# Punch pliers for dental rubber dam

**Who and why**
- Dentists and their assistants isolate teeth with a thin rubber sheet. It needs one small round hole for each tooth, in a size to suit.
- They need one-hand pliers that punch these holes at the chairside, with the hole size chosen on the tool itself.

**What it must do**
- Offer one hole size for each of five groups of teeth, all between 0.6 and 2.5 mm.
- Cut rubber sheet 0.15 to 0.35 mm thick, with no nick that tears when the sheet is stretched.
- Open at least 10 mm at the cutting place, so that a marked sheet can be lined up.
- Put at least 100 N on the cut for a 60 N squeeze in mid-palm.
- Reopen by themselves. Closing them empty takes 3 to 15 N at the grip.

**Size and mass**
- At most 190 mm long when closed, to lie in the instrument tray.
- At most 85 mm across the open handles, for small hands.
- At most 120 g.

**Duty and environment**
- Ten years of use, up to 100,000 cuts.
- A hard squeeze of 300 N must bend nothing.
- Washed, oiled, and sterilised in steam at 134 °C for 18 minutes after each patient.
- The cutting pieces can be replaced in the practice with a screwdriver.

**Business**
- 4,000 a year.
- Factory cost at most 45 euros; tooling at most 15,000 euros.
- The maker is a dental instrument works with skilled bench fitters. The tooling money pays for one large shaping tool, not for a special tool for every small piece.

---

## What the hand asks of the tool

I take mid-palm as 90 mm from the pivot and put the punch at 46.25 mm. A 300 N squeeze then puts 300 × 90 / 46.25 = 584 N on the punch and 300 + 584 = 884 N on the pivot. These size the steel. Steam and washing ask for stainless throughout, no glue, and no blind pocket that holds water.

## Design decisions

**Five holes from one punch**

1. **One cone cuts every size.** Five matched cylindrical punches and dies would each need a very close fit to shear 0.15 mm rubber, and the cost target doesn't allow that fitting. A 60 degree cone instead presses the sheet against the sharp rim of a hole. It enters the 0.8 mm hole by 0.7 mm and the 2.0 mm hole by 1.7 mm. Its 3 mm base is wider than any hole.

2. **The holes sit in a turning wheel.** A sliding strip with five holes 4.5 mm apart would stand about 16 mm past one side of the jaw at its end holes. A 20 mm wheel stands only 6 mm past each side of the 8 mm jaw, where a finger can turn it. Its holes are 0.8, 1.1, 1.4, 1.7 and 2.0 mm, 36 degrees apart, and the row comes twice. One row would leave a blank side, where a 300 N squeeze flattens the point on hard steel; ten steps of 36 degrees fill the circle.

3. **The cone is the closing stop.** A fixed stop would suit only one hole, since each size seats at a different angle. The jaws are parallel in the middle hole; the largest seats 0.6 degrees later. The price is that a hard squeeze bears on a cutting rim, so punch and wheel are both replaceable.

4. **The wheel floats.** Its 5 mm bore turns on a 4.85 mm shoulder, so the cone can finish the centring. Tilt at the end holes shifts the cone only about 0.04 mm.

5. **A ball finds each hole.** A 2 mm ball springs into 120 degree dimples under the wheel. The dimple's wall then slopes 30 degrees, and the ball wedges in its bore only above a friction of tan((90° − 30°) / 2) = 0.58; a 90 degree dimple would wedge above tan 22.5° = 0.41. A 1 mm drain under its bore lets water out and oil in.

**Keeping the point from wandering**

6. **A box joint, not a lap joint.** In a lap joint of two 4 mm halves, 884 N acting 4 mm apart would twist the jaws sideways with 3.5 Nm. Here a 3.5 mm tongue turns between two 2.2 mm cheeks with 0.05 mm of play, so the load stays central. The joint takes more bench work, which this maker has the fitters for.

7. **A shouldered hinge pin.** It is 3.45 mm thick in a 3.5 mm bore, with a 3 mm tail. The tail carries half the load: 442 N / 7.1 mm² = 62 MPa. The shoulder stands on one cheek, so riveting can't pinch the tongue.

**Force within the tray's length**

8. **51 mm of jaw and 119 mm of handle.** This makes 170 mm. Using the full 190 mm would add about 17 g of handle, and the force target doesn't need it.

9. **Levers of 420 stainless at 45 HRC.** The handle's root is 6.6 mm deep and 7.8 mm wide with a section modulus of about 32 mm³: 300 × 70 / 32 = 656 MPa, about half the yield. The punch lever's tongue is only 3.5 × 8.3 mm beside its heel: 300 × 77.5 / 40 = 581 MPa, which the 2 mm inside corner raises to about 800 MPa, the highest stress but still below yield. The handle widens to 12.5 mm to spread the pressure in the palm.

**Opening again**

10. **A leaf spring in the mouth.** It is 0.3 mm thick and narrows from 12 to 4.5 mm, so that its leg bends too. A leaf of 8 to 3 mm would let the handles close at 2.5 N when at the weak end of its tolerances, and a thicker one would be overstressed. The price is that the leaf stands 2 mm past each side of the jaw. One screw holds it, and its curled tip slides on the punch jaw. The slot's rear wall stops the opening at 16.5 degrees from parallel, while the spring still presses. That angle opens the mouth by 12 mm and keeps the handles within about 77 mm.

**Replacing what wears**

11. **The punch screws in from the back of its jaw.** Its 3 mm cone passes through the M3.5 × 0.35 thread. Cutting pushes the punch back out of the jaw, so its conical head is tightened to 1 Nm. That gives an estimated 1,270 N of preload at a friction of 0.15, against 584 N.

12. **A shoulder screw holds the wheel.** The shoulder is tightened onto the jaw and leaves the wheel 0.1 mm of end play. The cutting force goes through the wheel into the jaw, not through the screw.

## Making 4,000 a year

- **Levers:** drop forged. Both have the same outline, one turned over, so one die makes all 8,000 forgings and takes the tooling money. This asks for rounded handle sections with draft, and stock on the joint. Slot, tongue and jaws are then machined.
- **Hinge pin:** turned from 304, which stays soft enough to rivet.
- **Punch:** turned from 420, hardened to 54 HRC, cone ground.
- **Die wheel:** turned from 420, knurled, and drilled from below in one set-up, so that holes and dimples share a zero. Hardened to 54 HRC; grinding the faces leaves the rims sharp.
- **Wheel screw:** turned from 303, with thread and shoulder in one chucking.
- **Leaf spring:** laser cut from hard 301 strip, since a stamping die isn't affordable, then formed and tempered. Bend radii are at least four thicknesses.
- **Detent spring:** coiled from 301 wire.
- **Bought:** the 2 mm stainless ball and an M2.5 × 4 cheese head screw in A2.

## Order of assembly

1. Spread the die lever's cheeks hot, pass the punch jaw through, and press the cheeks back on the tongue. Anneal.
2. Pin the jaws parallel through the slug hole and the punch's hole, and drill the pivot through all three layers. Punch and die then lie equally far from it.
3. Harden the pair together, hone the bore, and lap the joint to its play.
4. Insert the hinge pin, rivet its tail, and polish flush.
5. Drop in the detent spring and ball, lay on the wheel, and tighten its screw to 0.5 Nm.
6. Fit the leaf spring after that, as it would be in the screwdriver's way.
7. Screw in the punch.
8. Punch a sheet at all ten positions and stretch it. Clean, and oil hinge and detent.

## Check against the brief

- **Five sizes, 0.6 to 2.5 mm:** met, 0.8 to 2.0 mm.
- **Clean cuts in 0.15 to 0.35 mm sheet:** to be tested. With all plays at their worst, I estimate that the point arrives 0.30 mm off centre; the smallest hole catches 0.40 mm.
- **Opening of 10 mm:** met, 12 mm from point to wheel.
- **100 N from 60 N:** not shown yet. (60 − 5.4) × 90 / 46.25 = 106 N, but the spring's 5.4 N is an estimate and hinge friction is left out; to be measured with the stiffest leaf.
- **Closing at 3 to 15 N:** met by estimate, 4.5 to 5.4 N. At the weak end of its tolerances the leaf, half as wide again as one of 8 to 3 mm, still gives 2.5 × 1.5 = 3.75 N in the smaller holes, at the same stress.
- **190 mm long:** met, 170 mm.
- **85 mm across:** met, about 77 mm.
- **120 g:** missed, about 148 g. Solid, wide handles cost this weight; I chose them for the palm and for the simple forging. Before release each must lose 16 g, which leaves 4 g for the forgings' tolerance, through a groove milled along its inner face; its size has to be worked out against the 300 N squeeze, and it costs a cut per lever.
- **300 N squeeze:** in the holes to be tested, for blunting of the die rims, and missed by the sum for the smallest: 584 N / sin 30° on its 2.5 mm rim is 465 N/mm, which presses a sharp edge flat. Before release a stop must take this load at each hole's own angle. Missed too with the wheel left between two clicks, as told below. Levers and pin stay below yield by the sums above.
- **100,000 cuts:** to be tested. The leaf has no margin on endless life; at the stiff end of its tolerances I estimate a million strokes.
- **Steam and washing:** to be tested. All pieces are stainless, and the ball's bore drains. But the leaf's screw ends 2.6 mm short of the jaw's back, which leaves a small pocket there to be brushed and dried. An M2.5 × 6 screw, ending 0.6 mm short, must replace it.
- **Replaceable cutting pieces:** met, though the leaf spring must come off before the wheel, and the two screws in the mouth want an offset screwdriver.
- **Cost of 45 euros, tooling of 15,000 euros:** not costed. The shared forging, the single cone and the laser-cut leaf serve them.

One more weak spot: between two dimples the wheel keeps 0.5 mm of flat, on which the ball can rest. The point then meets hard steel between two holes, and a 300 N squeeze flattens it there, so the wheel must click home before each cut. To remove the flat, the dimples, 2.47 mm apart, must grow from 2 to 2.5 mm; whether the ball then always turns the wheel home is to be tested. The model doesn't yet have the handle grooves, the stop for the hard squeeze, the longer leaf screw or the larger dimples.

design.py (build123d, millimetres) builds the pieces and their assembly, and ends with product, the parts list, where each made piece names the folder of its shop programs.

FILE: design.py
"""Rubber dam punch: box-joint pliers with a cone punch and an indexing die wheel."""
from functools import cache
from math import atan, cos, degrees, pi, radians, sin, sqrt, tan

from build123d import *


# Both levers share one outline: pivot at the origin, handle toward +x and +y, jaw toward -x and -y.
OPEN = 16.5  # from parallel jaws to the open stop
THICK = 8
EDGE_R, CORNER_R, INSIDE_R, THROAT_R = 1, 1.5, 2, 3.5
BLOCK_X, BLOCK_Y, BLOCK_FLARE = 18, 7.5, 0.5  # the joint block's end, its half width, its widening toward the handle
CHEEK_X, SHOULDER_ANGLE = 12, 28
NOSE_X, NOSE_Y = -19, 0.8
NOTCH_X = CHEEK_X + (BLOCK_Y + NOSE_Y) * tan(radians(SHOULDER_ANGLE))
THROAT_X, JAW_Y = -21, -7  # the jaw's inner face
TIP_X, TIP_Y, CROWN_R = -51, -12.5, 5  # the jaw's end is crowned across its thickness
KNEE_X, KNEE_Y, WAIST_X = -19, -13.5, -12.5
ROOT_X, ROOT_Y = 21, 1.7  # where the handle's inner face leaves the block
# Corners of the head: x, y, radius
NOTCH = [(BLOCK_X, BLOCK_Y + BLOCK_FLARE, CORNER_R), (-CHEEK_X, BLOCK_Y, 0), (-NOTCH_X, -NOSE_Y, INSIDE_R)]
JAW = [(NOSE_X, -NOSE_Y, 0), (THROAT_X, JAW_Y, THROAT_R), (TIP_X, JAW_Y, CORNER_R), (TIP_X, TIP_Y, CORNER_R),
       (KNEE_X, KNEE_Y, CORNER_R), (WAIST_X, -BLOCK_Y, THROAT_R)]
REAR = [(CHEEK_X, -BLOCK_Y, 0), (NOTCH_X, NOSE_Y, INSIDE_R), (ROOT_X, ROOT_Y, CORNER_R)]
HEAD = NOTCH + JAW + REAR

# Handle
HANDLE_SPINE = [(17.5, 4.4), (45, 13), (70, 20.5), (90, 22.5), (106, 20), (119, 14)]
HANDLE_ROOT, HANDLE_WIDEST = Vector(6.6, 7.8), Vector(5.6, 12.5)  # depth and width
HANDLE_GRIP, HANDLE_END = 0.85, 0.85  # shares of its length: where it is widest, where it begins to round off
HANDLE_SECTION = [(-0.47, 0.27), (-0.42, 0.44), (-0.25, 0.5), (0.12, 0.45), (0.4, 0.27)]  # one side of the D, in shares of depth and width

# Box joint
TONGUE, JOINT_PLAY = 3.5, 0.05  # the cheeks are closed tight on the tongue, and the joint is lapped to this play
SLOT, SLOT_R = TONGUE + JOINT_PLAY, 0.5  # the heel's edges are chamfered to clear the slot's round corners
SLOT_X, SLOT_L = (CHEEK_X - NOTCH_X) / 2, CHEEK_X + NOTCH_X
SHOULDER_GAP = 0.4  # so that the cone seats before the shoulders meet
SHOULDER = CHEEK_X * cos(radians(SHOULDER_ANGLE)) + BLOCK_Y * sin(radians(SHOULDER_ANGLE)) + SHOULDER_GAP
STOP_Y = 1  # the slot's rear wall, which is the open stop, reaches in to here
HEEL_X, HEEL_Y = 10.5, -0.4  # room for that wall in the tongue
HEEL_FACE = [Vector(CHEEK_X, -y).rotate(Axis.Z, -OPEN) for y in (BLOCK_Y, STOP_Y)]  # lies on that wall when open
HEEL = [*((p.X, p.Y, 0) for p in HEEL_FACE), (HEEL_X, HEEL_Y, INSIDE_R), (BLOCK_X, HEEL_Y, 0)]
PIN_D, PIN_PLAY, PIN_TAIL, PIN_HEAD = 3.5, 0.05, 3, 4.5

# Die wheel
WHEEL_X, WHEEL_D, WHEEL_T, WHEEL_CHAMFER = -39, 20, 3.5, 0.4
KNURL_TEETH, KNURL_DEPTH, KNURL_MOUTH = 63, 0.35, 0.7  # DIN 82 RAA 1.0
DIE_HOLES, DIE_STEP = [2.0, 1.7, 1.4, 1.1, 0.8], 36  # the row comes twice, so that the wheel has no blank side
DIE_R = 7.25
DIE_LAND, RELIEF_D = 1, 2.5
AXLE_D, AXLE_PLAY, END_PLAY = 5, 0.15, 0.1  # the wheel floats a little, so that the cone centres the hole
RECESS_D, RECESS_DEPTH = 7.6, 0.8
PUNCH_X, DIE_Y = WHEEL_X - DIE_R, JAW_Y + WHEEL_T

# Wheel screw
WHEEL_SCREW_M, WHEEL_SCREW_PITCH, WHEEL_SCREW_ROOT, WHEEL_SCREW_L = 3, 0.5, 2.3, 5.5  # ISO M3
WHEEL_HEAD_D, WHEEL_HEAD_RIM, WHEEL_HEAD_H = 7, 0.8, 1.8
AXLE_L = WHEEL_T - RECESS_DEPTH + END_PLAY
DRIVE_W, WHEEL_DRIVE_DEPTH, PUNCH_DRIVE_DEPTH = 1, 0.9, 0.8  # screwdriver slots
WHEEL_RELIEF = 2 * WHEEL_SCREW_PITCH

# Detent
DETENT_R, BALL_D = 4, 2
DIMPLE_D, DIMPLE_ANGLE = 2, 120  # so shallow that the ball rides out of it even when dry
DETENT_BORE, DETENT_DEPTH, DRAIN_D = 2.1, 4.8, 1  # the drain lets wash water out and oil in
COIL_D, COIL_WIRE, COIL_TURNS, COIL_FREE = 1.9, 0.3, 5, 4.2
DETENT_X = WHEEL_X - DETENT_R
DIMPLE_DEPTH = DIMPLE_D / 2 / tan(radians(DIMPLE_ANGLE / 2))
BALL_Y = JAW_Y + DIMPLE_DEPTH - BALL_D / 2 / sin(radians(DIMPLE_ANGLE / 2))
COIL_Y = JAW_Y - DETENT_DEPTH
COIL_L = BALL_Y - sqrt((BALL_D / 2) ** 2 - (COIL_D / 2 - COIL_WIRE) ** 2) - COIL_Y

# Punch: with parallel jaws its cone seats in the middle hole; the stroke ends in the largest
PUNCH_M, PUNCH_PITCH, PUNCH_ROOT = 3.5, 0.35, 3  # ISO M3.5 x 0.35
PUNCH_RELIEF = 0.9
PUNCH_HEAD_D, PUNCH_TOP_Y = 5, -12.65  # flush with the jaw's back
PUNCH_RIM = 0.85  # it takes the slot; below it the head is a 90 degree cone, which centres the punch and holds it tight
PUNCH_HEAD_H = PUNCH_RIM + (PUNCH_HEAD_D - PUNCH_M) / 2
PUNCH_SEAT_Y = PUNCH_TOP_Y + PUNCH_HEAD_H
PUNCH_BORE = 5.2  # the jaw's counterbore for that head
PUNCH_SINK = (PUNCH_BORE - PUNCH_M) / 2
NECK_D, CONE_D, CONE_ANGLE, CONE_LAND, CONE_BACK = 2.4, 3, 60, 0.2, 0.7
CONE_TAN = tan(radians(CONE_ANGLE / 2))
CONE_L = CONE_D / 2 / CONE_TAN
PUNCH_THREAD_L = JAW_Y - PUNCH_SEAT_Y
PUNCH_L = -PUNCH_SEAT_Y - DIE_Y + DIE_HOLES[2] / 2 / CONE_TAN
STROKE = OPEN + degrees(atan((DIE_HOLES[0] - DIE_HOLES[2]) / 2 / (CONE_TAN * -PUNCH_X - DIE_Y)))

# Leaf spring, along its outer face: foot, knee, rise, bow, leg, curl, lip
LEAF_T, LEAF_W, LEAF_R = 0.3, 12, 0.8
LEAF_TIP_W, TAPER_FROM, TAPER_TO = 4.5, 3, 13  # it narrows between these heights, so that the leg bends too
LEAF_X, FOOT, RISE, LIP = -28.3, 4.6, 5, 0.9
KNEE, BOW, CURL = (3.5, 73), (5.5, 69), (1.6, 40)  # outer radius, angle; the bow stays low, as the closing jaw lies on the leg
LEAF_FREE = 10  # preload: the bow is formed so many degrees more open than it sits
LEAF_SCREW_X, LEAF_HOLE = -26, 2.7
LEAF_SCREW_M, LEAF_SCREW_PITCH, LEAF_SCREW_L = 2.5, 0.45, 4  # ISO 1207 M2.5 x 4
LEAF_HEAD_D, LEAF_HEAD_H, LEAF_HEAD_R, LEAF_SLOT_W, LEAF_SLOT_DEPTH = 4.5, 1.8, 0.8, 0.6, 0.7

UP = (Align.CENTER, Align.CENTER, Align.MIN)
DOWN = (Align.CENTER, Align.CENTER, Align.MAX)


def on_jaw(x, y=JAW_Y):
    """A place in the jaw, its z pointing into the mouth."""
    return Plane((x, y, 0), x_dir=(1, 0, 0), z_dir=(0, 1, 0)).location


def outline(corners):
    """A polygon with a radius of its own at each corner."""
    with BuildSketch() as face:
        Polygon(*((x, y) for x, y, _ in corners), align=None)
        for x, y, radius in corners:
            if radius:
                fillet(face.vertices().sort_by_distance((x, y))[0], radius)
    return face.sketch


@cache
def handle(stations=24):
    """A bowed D section, flat inside but for its draft and domed under the hand, that widens toward its rounded end."""
    spine = Edge.make_spline([Vector(p) for p in HANDLE_SPINE])
    shape = [(-0.5, 0), *HANDLE_SECTION, (0.5, 0), *((u, -v) for u, v in reversed(HANDLE_SECTION)), (-0.5, 0)]
    with BuildPart() as grip:
        for k in range(stations):
            t = sin(pi / 2 * k / (stations - 0.5))
            end = sqrt(1 - (max(t - HANDLE_END, 0) / (1 - HANDLE_END)) ** 2)
            size = HANDLE_ROOT + (HANDLE_WIDEST - HANDLE_ROOT) * sin(pi / 2 * t / HANDLE_GRIP) ** 2
            points = [Vector(u * size.X, v * size.Y) * end for u, v in shape]
            with BuildSketch(Plane(spine @ t, x_dir=(spine % t).rotate(Axis.Z, 90), z_dir=spine % t)):
                make_face(Edge.make_spline(points, [Vector(0, points[1].Y)] * 2, parameters=list(range(len(shape))), scale=False))
        loft()
    return grip.part


@cache
def lever():
    """What the two levers have in common. All edges are rounded but those of the notch behind the throat."""
    with BuildPart() as part:
        extrude(outline(HEAD), THICK / 2, both=True)  # the forging's draft is milled off the head
        rim = part.edges().filter_by(Plane.XY)
        notch = rim.filter_by_position(Axis.X, NOSE_X, -CHEEK_X).filter_by_position(Axis.Y, -2 * NOSE_Y, BLOCK_Y)
        fillet(rim - notch, EDGE_R)
        with BuildSketch(Plane.XZ), Locations((TIP_X + CROWN_R, 0)):  # the crown
            Rectangle(4 * CROWN_R, 2 * CROWN_R, align=(Align.MAX, Align.CENTER))
            Circle(CROWN_R, mode=Mode.SUBTRACT)
        extrude(amount=-KNEE_Y, mode=Mode.SUBTRACT)
        add(handle())
    return part.part


def make_die_lever():
    """The outer lever, with its cheeks closed."""
    with BuildPart() as part:
        add(lever())
        with BuildSketch(Plane.XZ), Locations((SLOT_X, 0)):  # the slot of the box joint
            RectangleRounded(SLOT_L, SLOT, SLOT_R)
        extrude(amount=-KNEE_Y, both=True, mode=Mode.SUBTRACT)
        with Locations((0, STOP_Y)):  # it runs out under the stop
            Box(ROOT_X, 2 * BLOCK_Y, SLOT, align=(Align.MIN, Align.MAX, Align.CENTER), mode=Mode.SUBTRACT)
        for face, d in ((Plane.XY, PIN_D), (Plane.YX, PIN_TAIL)):
            with Locations(face.offset(THICK / 2)):
                CounterSinkHole(d / 2, PIN_HEAD / 2, THICK / 2, 90)
        for x, d in ((WHEEL_X, WHEEL_SCREW_M), (LEAF_SCREW_X, LEAF_SCREW_M), (PUNCH_X, RELIEF_D), (DETENT_X, DRAIN_D)):
            with Locations(on_jaw(x)):  # two tapped holes, a way out for the slugs, and the drain
                Cylinder(d / 2, THICK, align=DOWN, mode=Mode.SUBTRACT)
        with Locations(on_jaw(DETENT_X)):
            Hole(DETENT_BORE / 2, DETENT_DEPTH)
    return part.part


def make_punch_lever():
    """The inner lever; it lies turned over in the product."""
    with BuildPart() as part:
        add(lever())
        with BuildSketch(Plane.XY.offset(TONGUE / 2)):  # the flats that leave the tongue
            Rectangle(2 * SHOULDER, 4 * BLOCK_Y, rotation=SHOULDER_ANGLE)
        flat = extrude(amount=THICK, mode=Mode.SUBTRACT)
        mirror(flat, Plane.XY, mode=Mode.SUBTRACT)
        extrude(outline([*HEEL, (BLOCK_X, HEEL_FACE[0].Y, 0)]), THICK, both=True, mode=Mode.SUBTRACT)
        heel = part.faces().sort_by_distance(HEEL_FACE[1] + (HEEL_FACE[0] - HEEL_FACE[1]) / 4)[0]
        chamfer(heel.edges().filter_by(Plane.XY), SLOT_R)
        Hole(PIN_D / 2)
        with Locations(on_jaw(PUNCH_X, PUNCH_SEAT_Y)):
            Cylinder(PUNCH_M / 2, THICK, align=UP, mode=Mode.SUBTRACT)
            Cone(PUNCH_BORE / 2, PUNCH_M / 2, PUNCH_SINK, align=DOWN, mode=Mode.SUBTRACT)
        with Locations(on_jaw(PUNCH_X, PUNCH_SEAT_Y - PUNCH_SINK)):
            Cylinder(PUNCH_BORE / 2, THICK, align=DOWN, mode=Mode.SUBTRACT)
    return part.part


def make_hinge_pin(proud=0):
    """A shouldered rivet, as polished flush: the shoulder stands on the lower cheek, so riveting can't pinch the tongue.
    With proud it is the blank, whose tail has play and stands so far out of that cheek."""
    r, head, end = (PIN_D - PIN_PLAY) / 2, PIN_HEAD / 2, THICK / 2
    tail = (PIN_TAIL - PIN_PLAY if proud else PIN_TAIL) / 2
    upset = [(0, -end - proud), (tail, -end - proud)] if proud else [(0, -end), (head, -end), (tail, head - tail - end)]
    with BuildPart() as pin:
        with BuildSketch(Plane.XZ):
            Polygon(*upset, (tail, -SLOT / 2), (r, -SLOT / 2), (r, end - head + r), (head, end), (0, end), align=None)
        revolve(axis=Axis.Z)
    return pin.part


def make_punch():
    """The foot of the head's cone is at z = 0, the point toward -z."""
    r, root, head, base = PUNCH_M / 2, PUNCH_ROOT / 2, PUNCH_HEAD_D / 2, CONE_L - PUNCH_L
    cone = [(0, -PUNCH_L), (CONE_D / 2, base), (CONE_D / 2, base + CONE_LAND)]
    neck = [(NECK_D / 2, base + CONE_LAND + CONE_BACK), (NECK_D / 2, -PUNCH_THREAD_L)]
    thread = [(root, -PUNCH_THREAD_L), (r, r - root - PUNCH_THREAD_L), (r, -PUNCH_RELIEF), (root, -PUNCH_RELIEF), (root, 0)]
    top = [(r, 0), (head, head - r), (head, PUNCH_HEAD_H), (0, PUNCH_HEAD_H)]
    with BuildPart() as punch:
        with BuildSketch(Plane.XZ):
            Polygon(*cone, *neck, *thread, *top, align=None)
        revolve(axis=Axis.Z)
        with Locations((0, 0, PUNCH_HEAD_H)):
            Box(DRIVE_W, PUNCH_HEAD_D, PUNCH_DRIVE_DEPTH, align=DOWN, mode=Mode.SUBTRACT)
    return punch.part


def make_die_wheel():
    """It lies on z = 0; a largest hole is toward -x, and each hole's dimple lies on its radius."""
    with BuildPart() as wheel:
        Cylinder(WHEEL_D / 2, WHEEL_T, align=UP)
        chamfer(wheel.edges().filter_by(GeomType.CIRCLE), WHEEL_CHAMFER)
        with BuildSketch():  # straight knurl
            with PolarLocations(WHEEL_D / 2 - KNURL_DEPTH, KNURL_TEETH, 180 / KNURL_TEETH):
                Polygon((0, 0), (KNURL_DEPTH, -KNURL_MOUTH / 2), (KNURL_DEPTH, KNURL_MOUTH / 2), align=None)
        extrude(amount=WHEEL_T, mode=Mode.SUBTRACT)
        with Locations((0, 0, WHEEL_T)):
            CounterBoreHole(AXLE_D / 2, RECESS_D / 2, RECESS_DEPTH)
        for k, d in enumerate(2 * DIE_HOLES):
            with Locations(Rot(0, 0, -k * DIE_STEP) * Pos(-DIE_R, 0) * Rot(180, 0, 0)):
                CounterBoreHole(d / 2, RELIEF_D / 2, WHEEL_T - DIE_LAND)
        with PolarLocations(DETENT_R, 2 * len(DIE_HOLES), 180):
            Cone(DIMPLE_D / 2, 0, DIMPLE_DEPTH, align=UP, mode=Mode.SUBTRACT)
    return wheel.part


def make_wheel_screw():
    """The shoulder, which is tightened onto the jaw and leaves the wheel free, is at z = 0. Undone, it frees wheel and detent."""
    r, root, axle = WHEEL_SCREW_M / 2, WHEEL_SCREW_ROOT / 2, (AXLE_D - AXLE_PLAY) / 2
    rim, top = (WHEEL_HEAD_D / 2, AXLE_L + WHEEL_HEAD_RIM), (0, AXLE_L + WHEEL_HEAD_H)
    with BuildPart() as screw:
        with BuildSketch(Plane.XZ):
            with BuildLine():
                Polyline(top, (0, -WHEEL_SCREW_L), (root, -WHEEL_SCREW_L), (r, r - root - WHEEL_SCREW_L), (r, -WHEEL_RELIEF),
                         (root, -WHEEL_RELIEF), (root, 0), (axle, 0), (axle, AXLE_L), (WHEEL_HEAD_D / 2, AXLE_L), rim)
                TangentArc(top, rim, tangent=(1, 0))
            make_face()
        revolve(axis=Axis.Z)
        with Locations((0, 0, top[1])):
            Box(DRIVE_W, WHEEL_HEAD_D, WHEEL_DRIVE_DEPTH, align=DOWN, mode=Mode.SUBTRACT)
    return screw.part


def leaf_path():
    """The leaf's outer face in the die lever's frame; the leg is so long that the curl touches the open punch jaw."""
    jaw = Vector(0, 1).rotate(Axis.Z, -OPEN)
    with BuildLine() as path:
        foot = PolarLine((LEAF_X, JAW_Y), FOOT, 0)
        knee = JernArc(foot @ 1, foot % 1, *KNEE)
        rise = PolarLine(knee @ 1, RISE, direction=knee % 1)
        bow = JernArc(rise @ 1, rise % 1, *BOW)
        centre = bow @ 1 + (bow % 1).rotate(Axis.Z, 90) * CURL[0]
        leg = PolarLine(bow @ 1, (-JAW_Y - CURL[0] - centre.dot(jaw)) / (bow % 1).dot(jaw), direction=bow % 1)
        curl = JernArc(leg @ 1, leg % 1, *CURL)
        PolarLine(curl @ 1, LIP, direction=curl % 1)
    return path.wire()


def make_leaf_spring():
    path = leaf_path()
    with BuildPart() as leaf:
        with BuildSketch(Plane.YZ.offset(LEAF_X)):
            with Locations((JAW_Y + LEAF_T / 2, 0)):
                Rectangle(LEAF_T, LEAF_W)
        sweep(path=path)
        with BuildSketch(Plane.YZ) as taper:
            Polygon((TAPER_FROM, LEAF_W / 2), (TAPER_TO, LEAF_TIP_W / 2), (2 * TAPER_TO, LEAF_TIP_W / 2),
                    (2 * TAPER_TO, LEAF_W / 2), align=None)
            mirror(taper.sketch_local, Plane.XZ)
        extrude(amount=TIP_X, mode=Mode.SUBTRACT)
        ends = [face for face in leaf.faces() for w in (LEAF_W, LEAF_TIP_W) if abs(face.area - LEAF_T * w) < 0.001]
        fillet([edge for face in ends for edge in face.edges().sort_by(SortBy.LENGTH)[:2]], LEAF_R)
        with Locations(on_jaw(LEAF_SCREW_X)):
            Cylinder(LEAF_HOLE / 2, LEAF_T, align=UP, mode=Mode.SUBTRACT)
    return leaf.part


def make_leaf_screw():
    with BuildPart() as screw:
        Cylinder(LEAF_HEAD_D / 2, LEAF_HEAD_H, align=UP)
        fillet(screw.edges().sort_by(Axis.Z)[-1], LEAF_HEAD_R)
        Cylinder(LEAF_SCREW_M / 2, LEAF_SCREW_L, align=DOWN)
        with Locations((0, 0, LEAF_HEAD_H)):
            Box(LEAF_SLOT_W, LEAF_HEAD_D, LEAF_SLOT_DEPTH, align=DOWN, mode=Mode.SUBTRACT)
    return screw.part


def make_detent_ball():
    with BuildPart() as ball:
        Sphere(BALL_D / 2)
    return ball.part


def make_detent_spring():
    with BuildPart() as coil:
        Cylinder(COIL_D / 2, COIL_L, align=UP)
        Hole(COIL_D / 2 - COIL_WIRE)
    return coil.part


if __name__ == "__main__":
    DIE = Pos(0, 0, WHEEL_D / 2) * Rot(0, 0, OPEN / 2)
    PUNCH = DIE * Rot(0, 0, -OPEN) * Rot(180, 0, 0)
    assembly = Compound(children=[
        DIE * make_die_lever(),  # Die lever-1
        PUNCH * make_punch_lever(),  # Punch lever-1
        DIE * make_hinge_pin(),  # Hinge pin-1
        PUNCH * on_jaw(PUNCH_X, PUNCH_SEAT_Y) * Rot(180, 0, 0) * make_punch(),  # Punch-1
        DIE * on_jaw(WHEEL_X) * make_die_wheel(),  # Die wheel-1
        DIE * on_jaw(WHEEL_X) * make_wheel_screw(),  # Wheel screw-1
        DIE * on_jaw(DETENT_X, BALL_Y) * make_detent_ball(),  # Detent ball-1
        DIE * on_jaw(DETENT_X, COIL_Y) * make_detent_spring(),  # Detent spring-1
        DIE * make_leaf_spring(),  # Leaf spring-1
        DIE * on_jaw(LEAF_SCREW_X, JAW_Y + LEAF_T) * make_leaf_screw(),  # Leaf screw-1
    ])

    def at(x, y, z=0):
        return list((DIE * Pos(x, y, z)).position)

    def way(x, y, turn=0):
        return list(Vector(x, y).rotate(Axis.Z, OPEN / 2 + turn))

    def thread(male, d, pitch, start, end):
        return [{"male": male, "d": d, "pitch": pitch, "from": start, "to": end}]

    def made(folder, material, finish="stainless steel", **more):
        return {"folder": folder, "material": material, "finish": finish, **more}

    STEEL, SPRING, BRIGHT = "stainless steel 420", "stainless spring steel 301", "polished stainless steel"
    # The punch jaw passes between the cheeks, which are spread hot and then closed on the tongue, before the pair is
    # drilled and hardened; the levers are crossed so much wider for it, about this point. The cheeks are drawn closed
    CROSSING, CROSSING_AT = 62, (-3, 4)
    LEAF_TIP = leaf_path().edges().filter_by(GeomType.CIRCLE).sort_by(Axis.Y)[-1].center()
    product = {
        "name": "Rubber dam punch",
        "yearly": 4000,

        "pieces": {
            "Die lever": made("die_lever", STEEL, BRIGHT, threads=thread(
                False, WHEEL_SCREW_M, WHEEL_SCREW_PITCH, [WHEEL_X, JAW_Y, 0], [WHEEL_X, TIP_Y, 0]) + thread(
                False, LEAF_SCREW_M, LEAF_SCREW_PITCH, [LEAF_SCREW_X, JAW_Y, 0], [LEAF_SCREW_X, KNEE_Y, 0])),
            "Punch lever": made("punch_lever", STEEL, BRIGHT, threads=thread(
                False, PUNCH_M, PUNCH_PITCH, [PUNCH_X, PUNCH_SEAT_Y, 0], [PUNCH_X, JAW_Y, 0])),
            "Hinge pin": made("hinge_pin", "stainless steel 304", BRIGHT, set=True),
            "Punch": made("punch", STEEL, threads=thread(
                True, PUNCH_M, PUNCH_PITCH, [0, 0, -PUNCH_RELIEF], [0, 0, -PUNCH_THREAD_L])),
            "Die wheel": made("die_wheel", STEEL),
            "Wheel screw": made("wheel_screw", "stainless steel 303", threads=thread(
                True, WHEEL_SCREW_M, WHEEL_SCREW_PITCH, [0, 0, -WHEEL_RELIEF], [0, 0, -WHEEL_SCREW_L])),
            "Detent ball": {"bought": "BALL 2", "material": STEEL, "finish": "stainless steel"},
            "Detent spring": made("detent_spring", SPRING),
            "Leaf spring": made("leaf_spring", SPRING, flexible=True),
            "Leaf screw": {"bought": "slotted cheese head screw ISO 1207 M2.5 x 4, A2 stainless",
                           "material": "stainless steel 304", "finish": "stainless steel", "grams": 0.35,
                           "threads": thread(True, LEAF_SCREW_M, LEAF_SCREW_PITCH, [0, 0, 0], [0, 0, -LEAF_SCREW_L])},
        },
        "bodies": {"die lever": ["Die lever-1"], "punch lever": ["Punch lever-1", "Punch-1"],
                   "wheel": ["Die wheel-1"], "ball": ["Detent ball-1"]},
        "joins": [["Hinge pin-1", "Die lever-1", "stake"]],

        "joints": [
            {"name": "squeeze", "type": "hinge", "on": "die lever", "moves": "punch lever", "at": at(0, 0),
             "axis": [0, 0, 1], "range": [0, STROKE]},
            # The wheel also floats on its axle by AXLE_PLAY and END_PLAY
            {"name": "index", "type": "hinge", "on": "die lever", "moves": "wheel", "at": at(WHEEL_X, JAW_Y),
             "axis": way(0, 1), "holds_by": ["Detent ball-1", "Die wheel-1"]},
            {"name": "detent", "type": "slide", "on": "die lever", "moves": "ball", "at": at(DETENT_X, BALL_Y),
             "axis": way(0, 1), "range": [JAW_Y - BALL_D / 2 - BALL_Y, 0]},
        ],
        # The stroke is that into the largest hole; in the smallest the cone seats 1.1 degrees sooner
        "stops": [{"joint": "squeeze", "at": 0, "between": ["Punch lever-1", "Die lever-1"]},
                  {"joint": "squeeze", "at": STROKE, "between": ["Punch-1", "Die wheel-1"]}],
        "followers": [{"joint": "detent", "between": ["Detent ball-1", "Die wheel-1"], "toward": 1}],
        "springs": [
            # The leaf's curl is not fast to the punch jaw, but slides along it
            {"copy": "Leaf spring-1", "from": ["die lever", at(LEAF_SCREW_X, JAW_Y)], "to": ["punch lever", at(*LEAF_TIP)]},
            {"copy": "Detent spring-1", "from": ["die lever", at(DETENT_X, COIL_Y)], "to": ["ball", at(DETENT_X, COIL_Y + COIL_L)]},
        ],
        # The two screws in the mouth are tightened with an offset screwdriver: the wheel's first, before the leaf is in its way.
        # The wheel screw is tightened to 0.5 Nm, the punch to 1 Nm; hinge and detent get instrument oil
        "order": [
            {"put": ["Punch lever-1"]},
            {"put": ["Die lever-1"], "turn": {"at": at(*CROSSING_AT), "axis": [0, 0, 1], "angle": CROSSING},
             "path": [way(0, 70, turn=CROSSING)]},
            {"put": ["Hinge pin-1"], "from": [0, 0, 1], "travel": 15},
            {"put": ["Detent spring-1"], "path": [way(0, 6), [0, 0, 15]]},
            {"put": ["Detent ball-1"], "path": [way(0, 6), [0, 0, 15]]},
            {"put": ["Die wheel-1"], "path": [way(0, 2), way(-30, 0)]},
            {"put": ["Wheel screw-1"], "path": [way(0, 10.5), [0, 0, 20]]},
            {"put": ["Leaf spring-1"], "from": [0, 0, 1], "travel": 20},
            {"put": ["Leaf screw-1"], "path": [way(0, 5), [0, 0, 20]]},
            {"put": ["Punch-1"], "from": way(0, 1, turn=-OPEN), "travel": 20},
        ],
        "show": [{"move": {"squeeze": STROKE}, "seconds": 1}, {"move": {"squeeze": 0}, "seconds": 0.8},
                 {"move": {"index": DIE_STEP}, "seconds": 0.7}, {"move": {"index": 2 * DIE_STEP}, "seconds": 0.7},
                 {"move": {"squeeze": OPEN}, "seconds": 1}, {"move": {"squeeze": 0}, "seconds": 0.8},
                 {"move": {"index": 0}, "seconds": 1}],
        "stands": False,
        "spec": {"size": [170, None, None], "loads": [{"joint": "squeeze", "newtons": 300}]},
    }
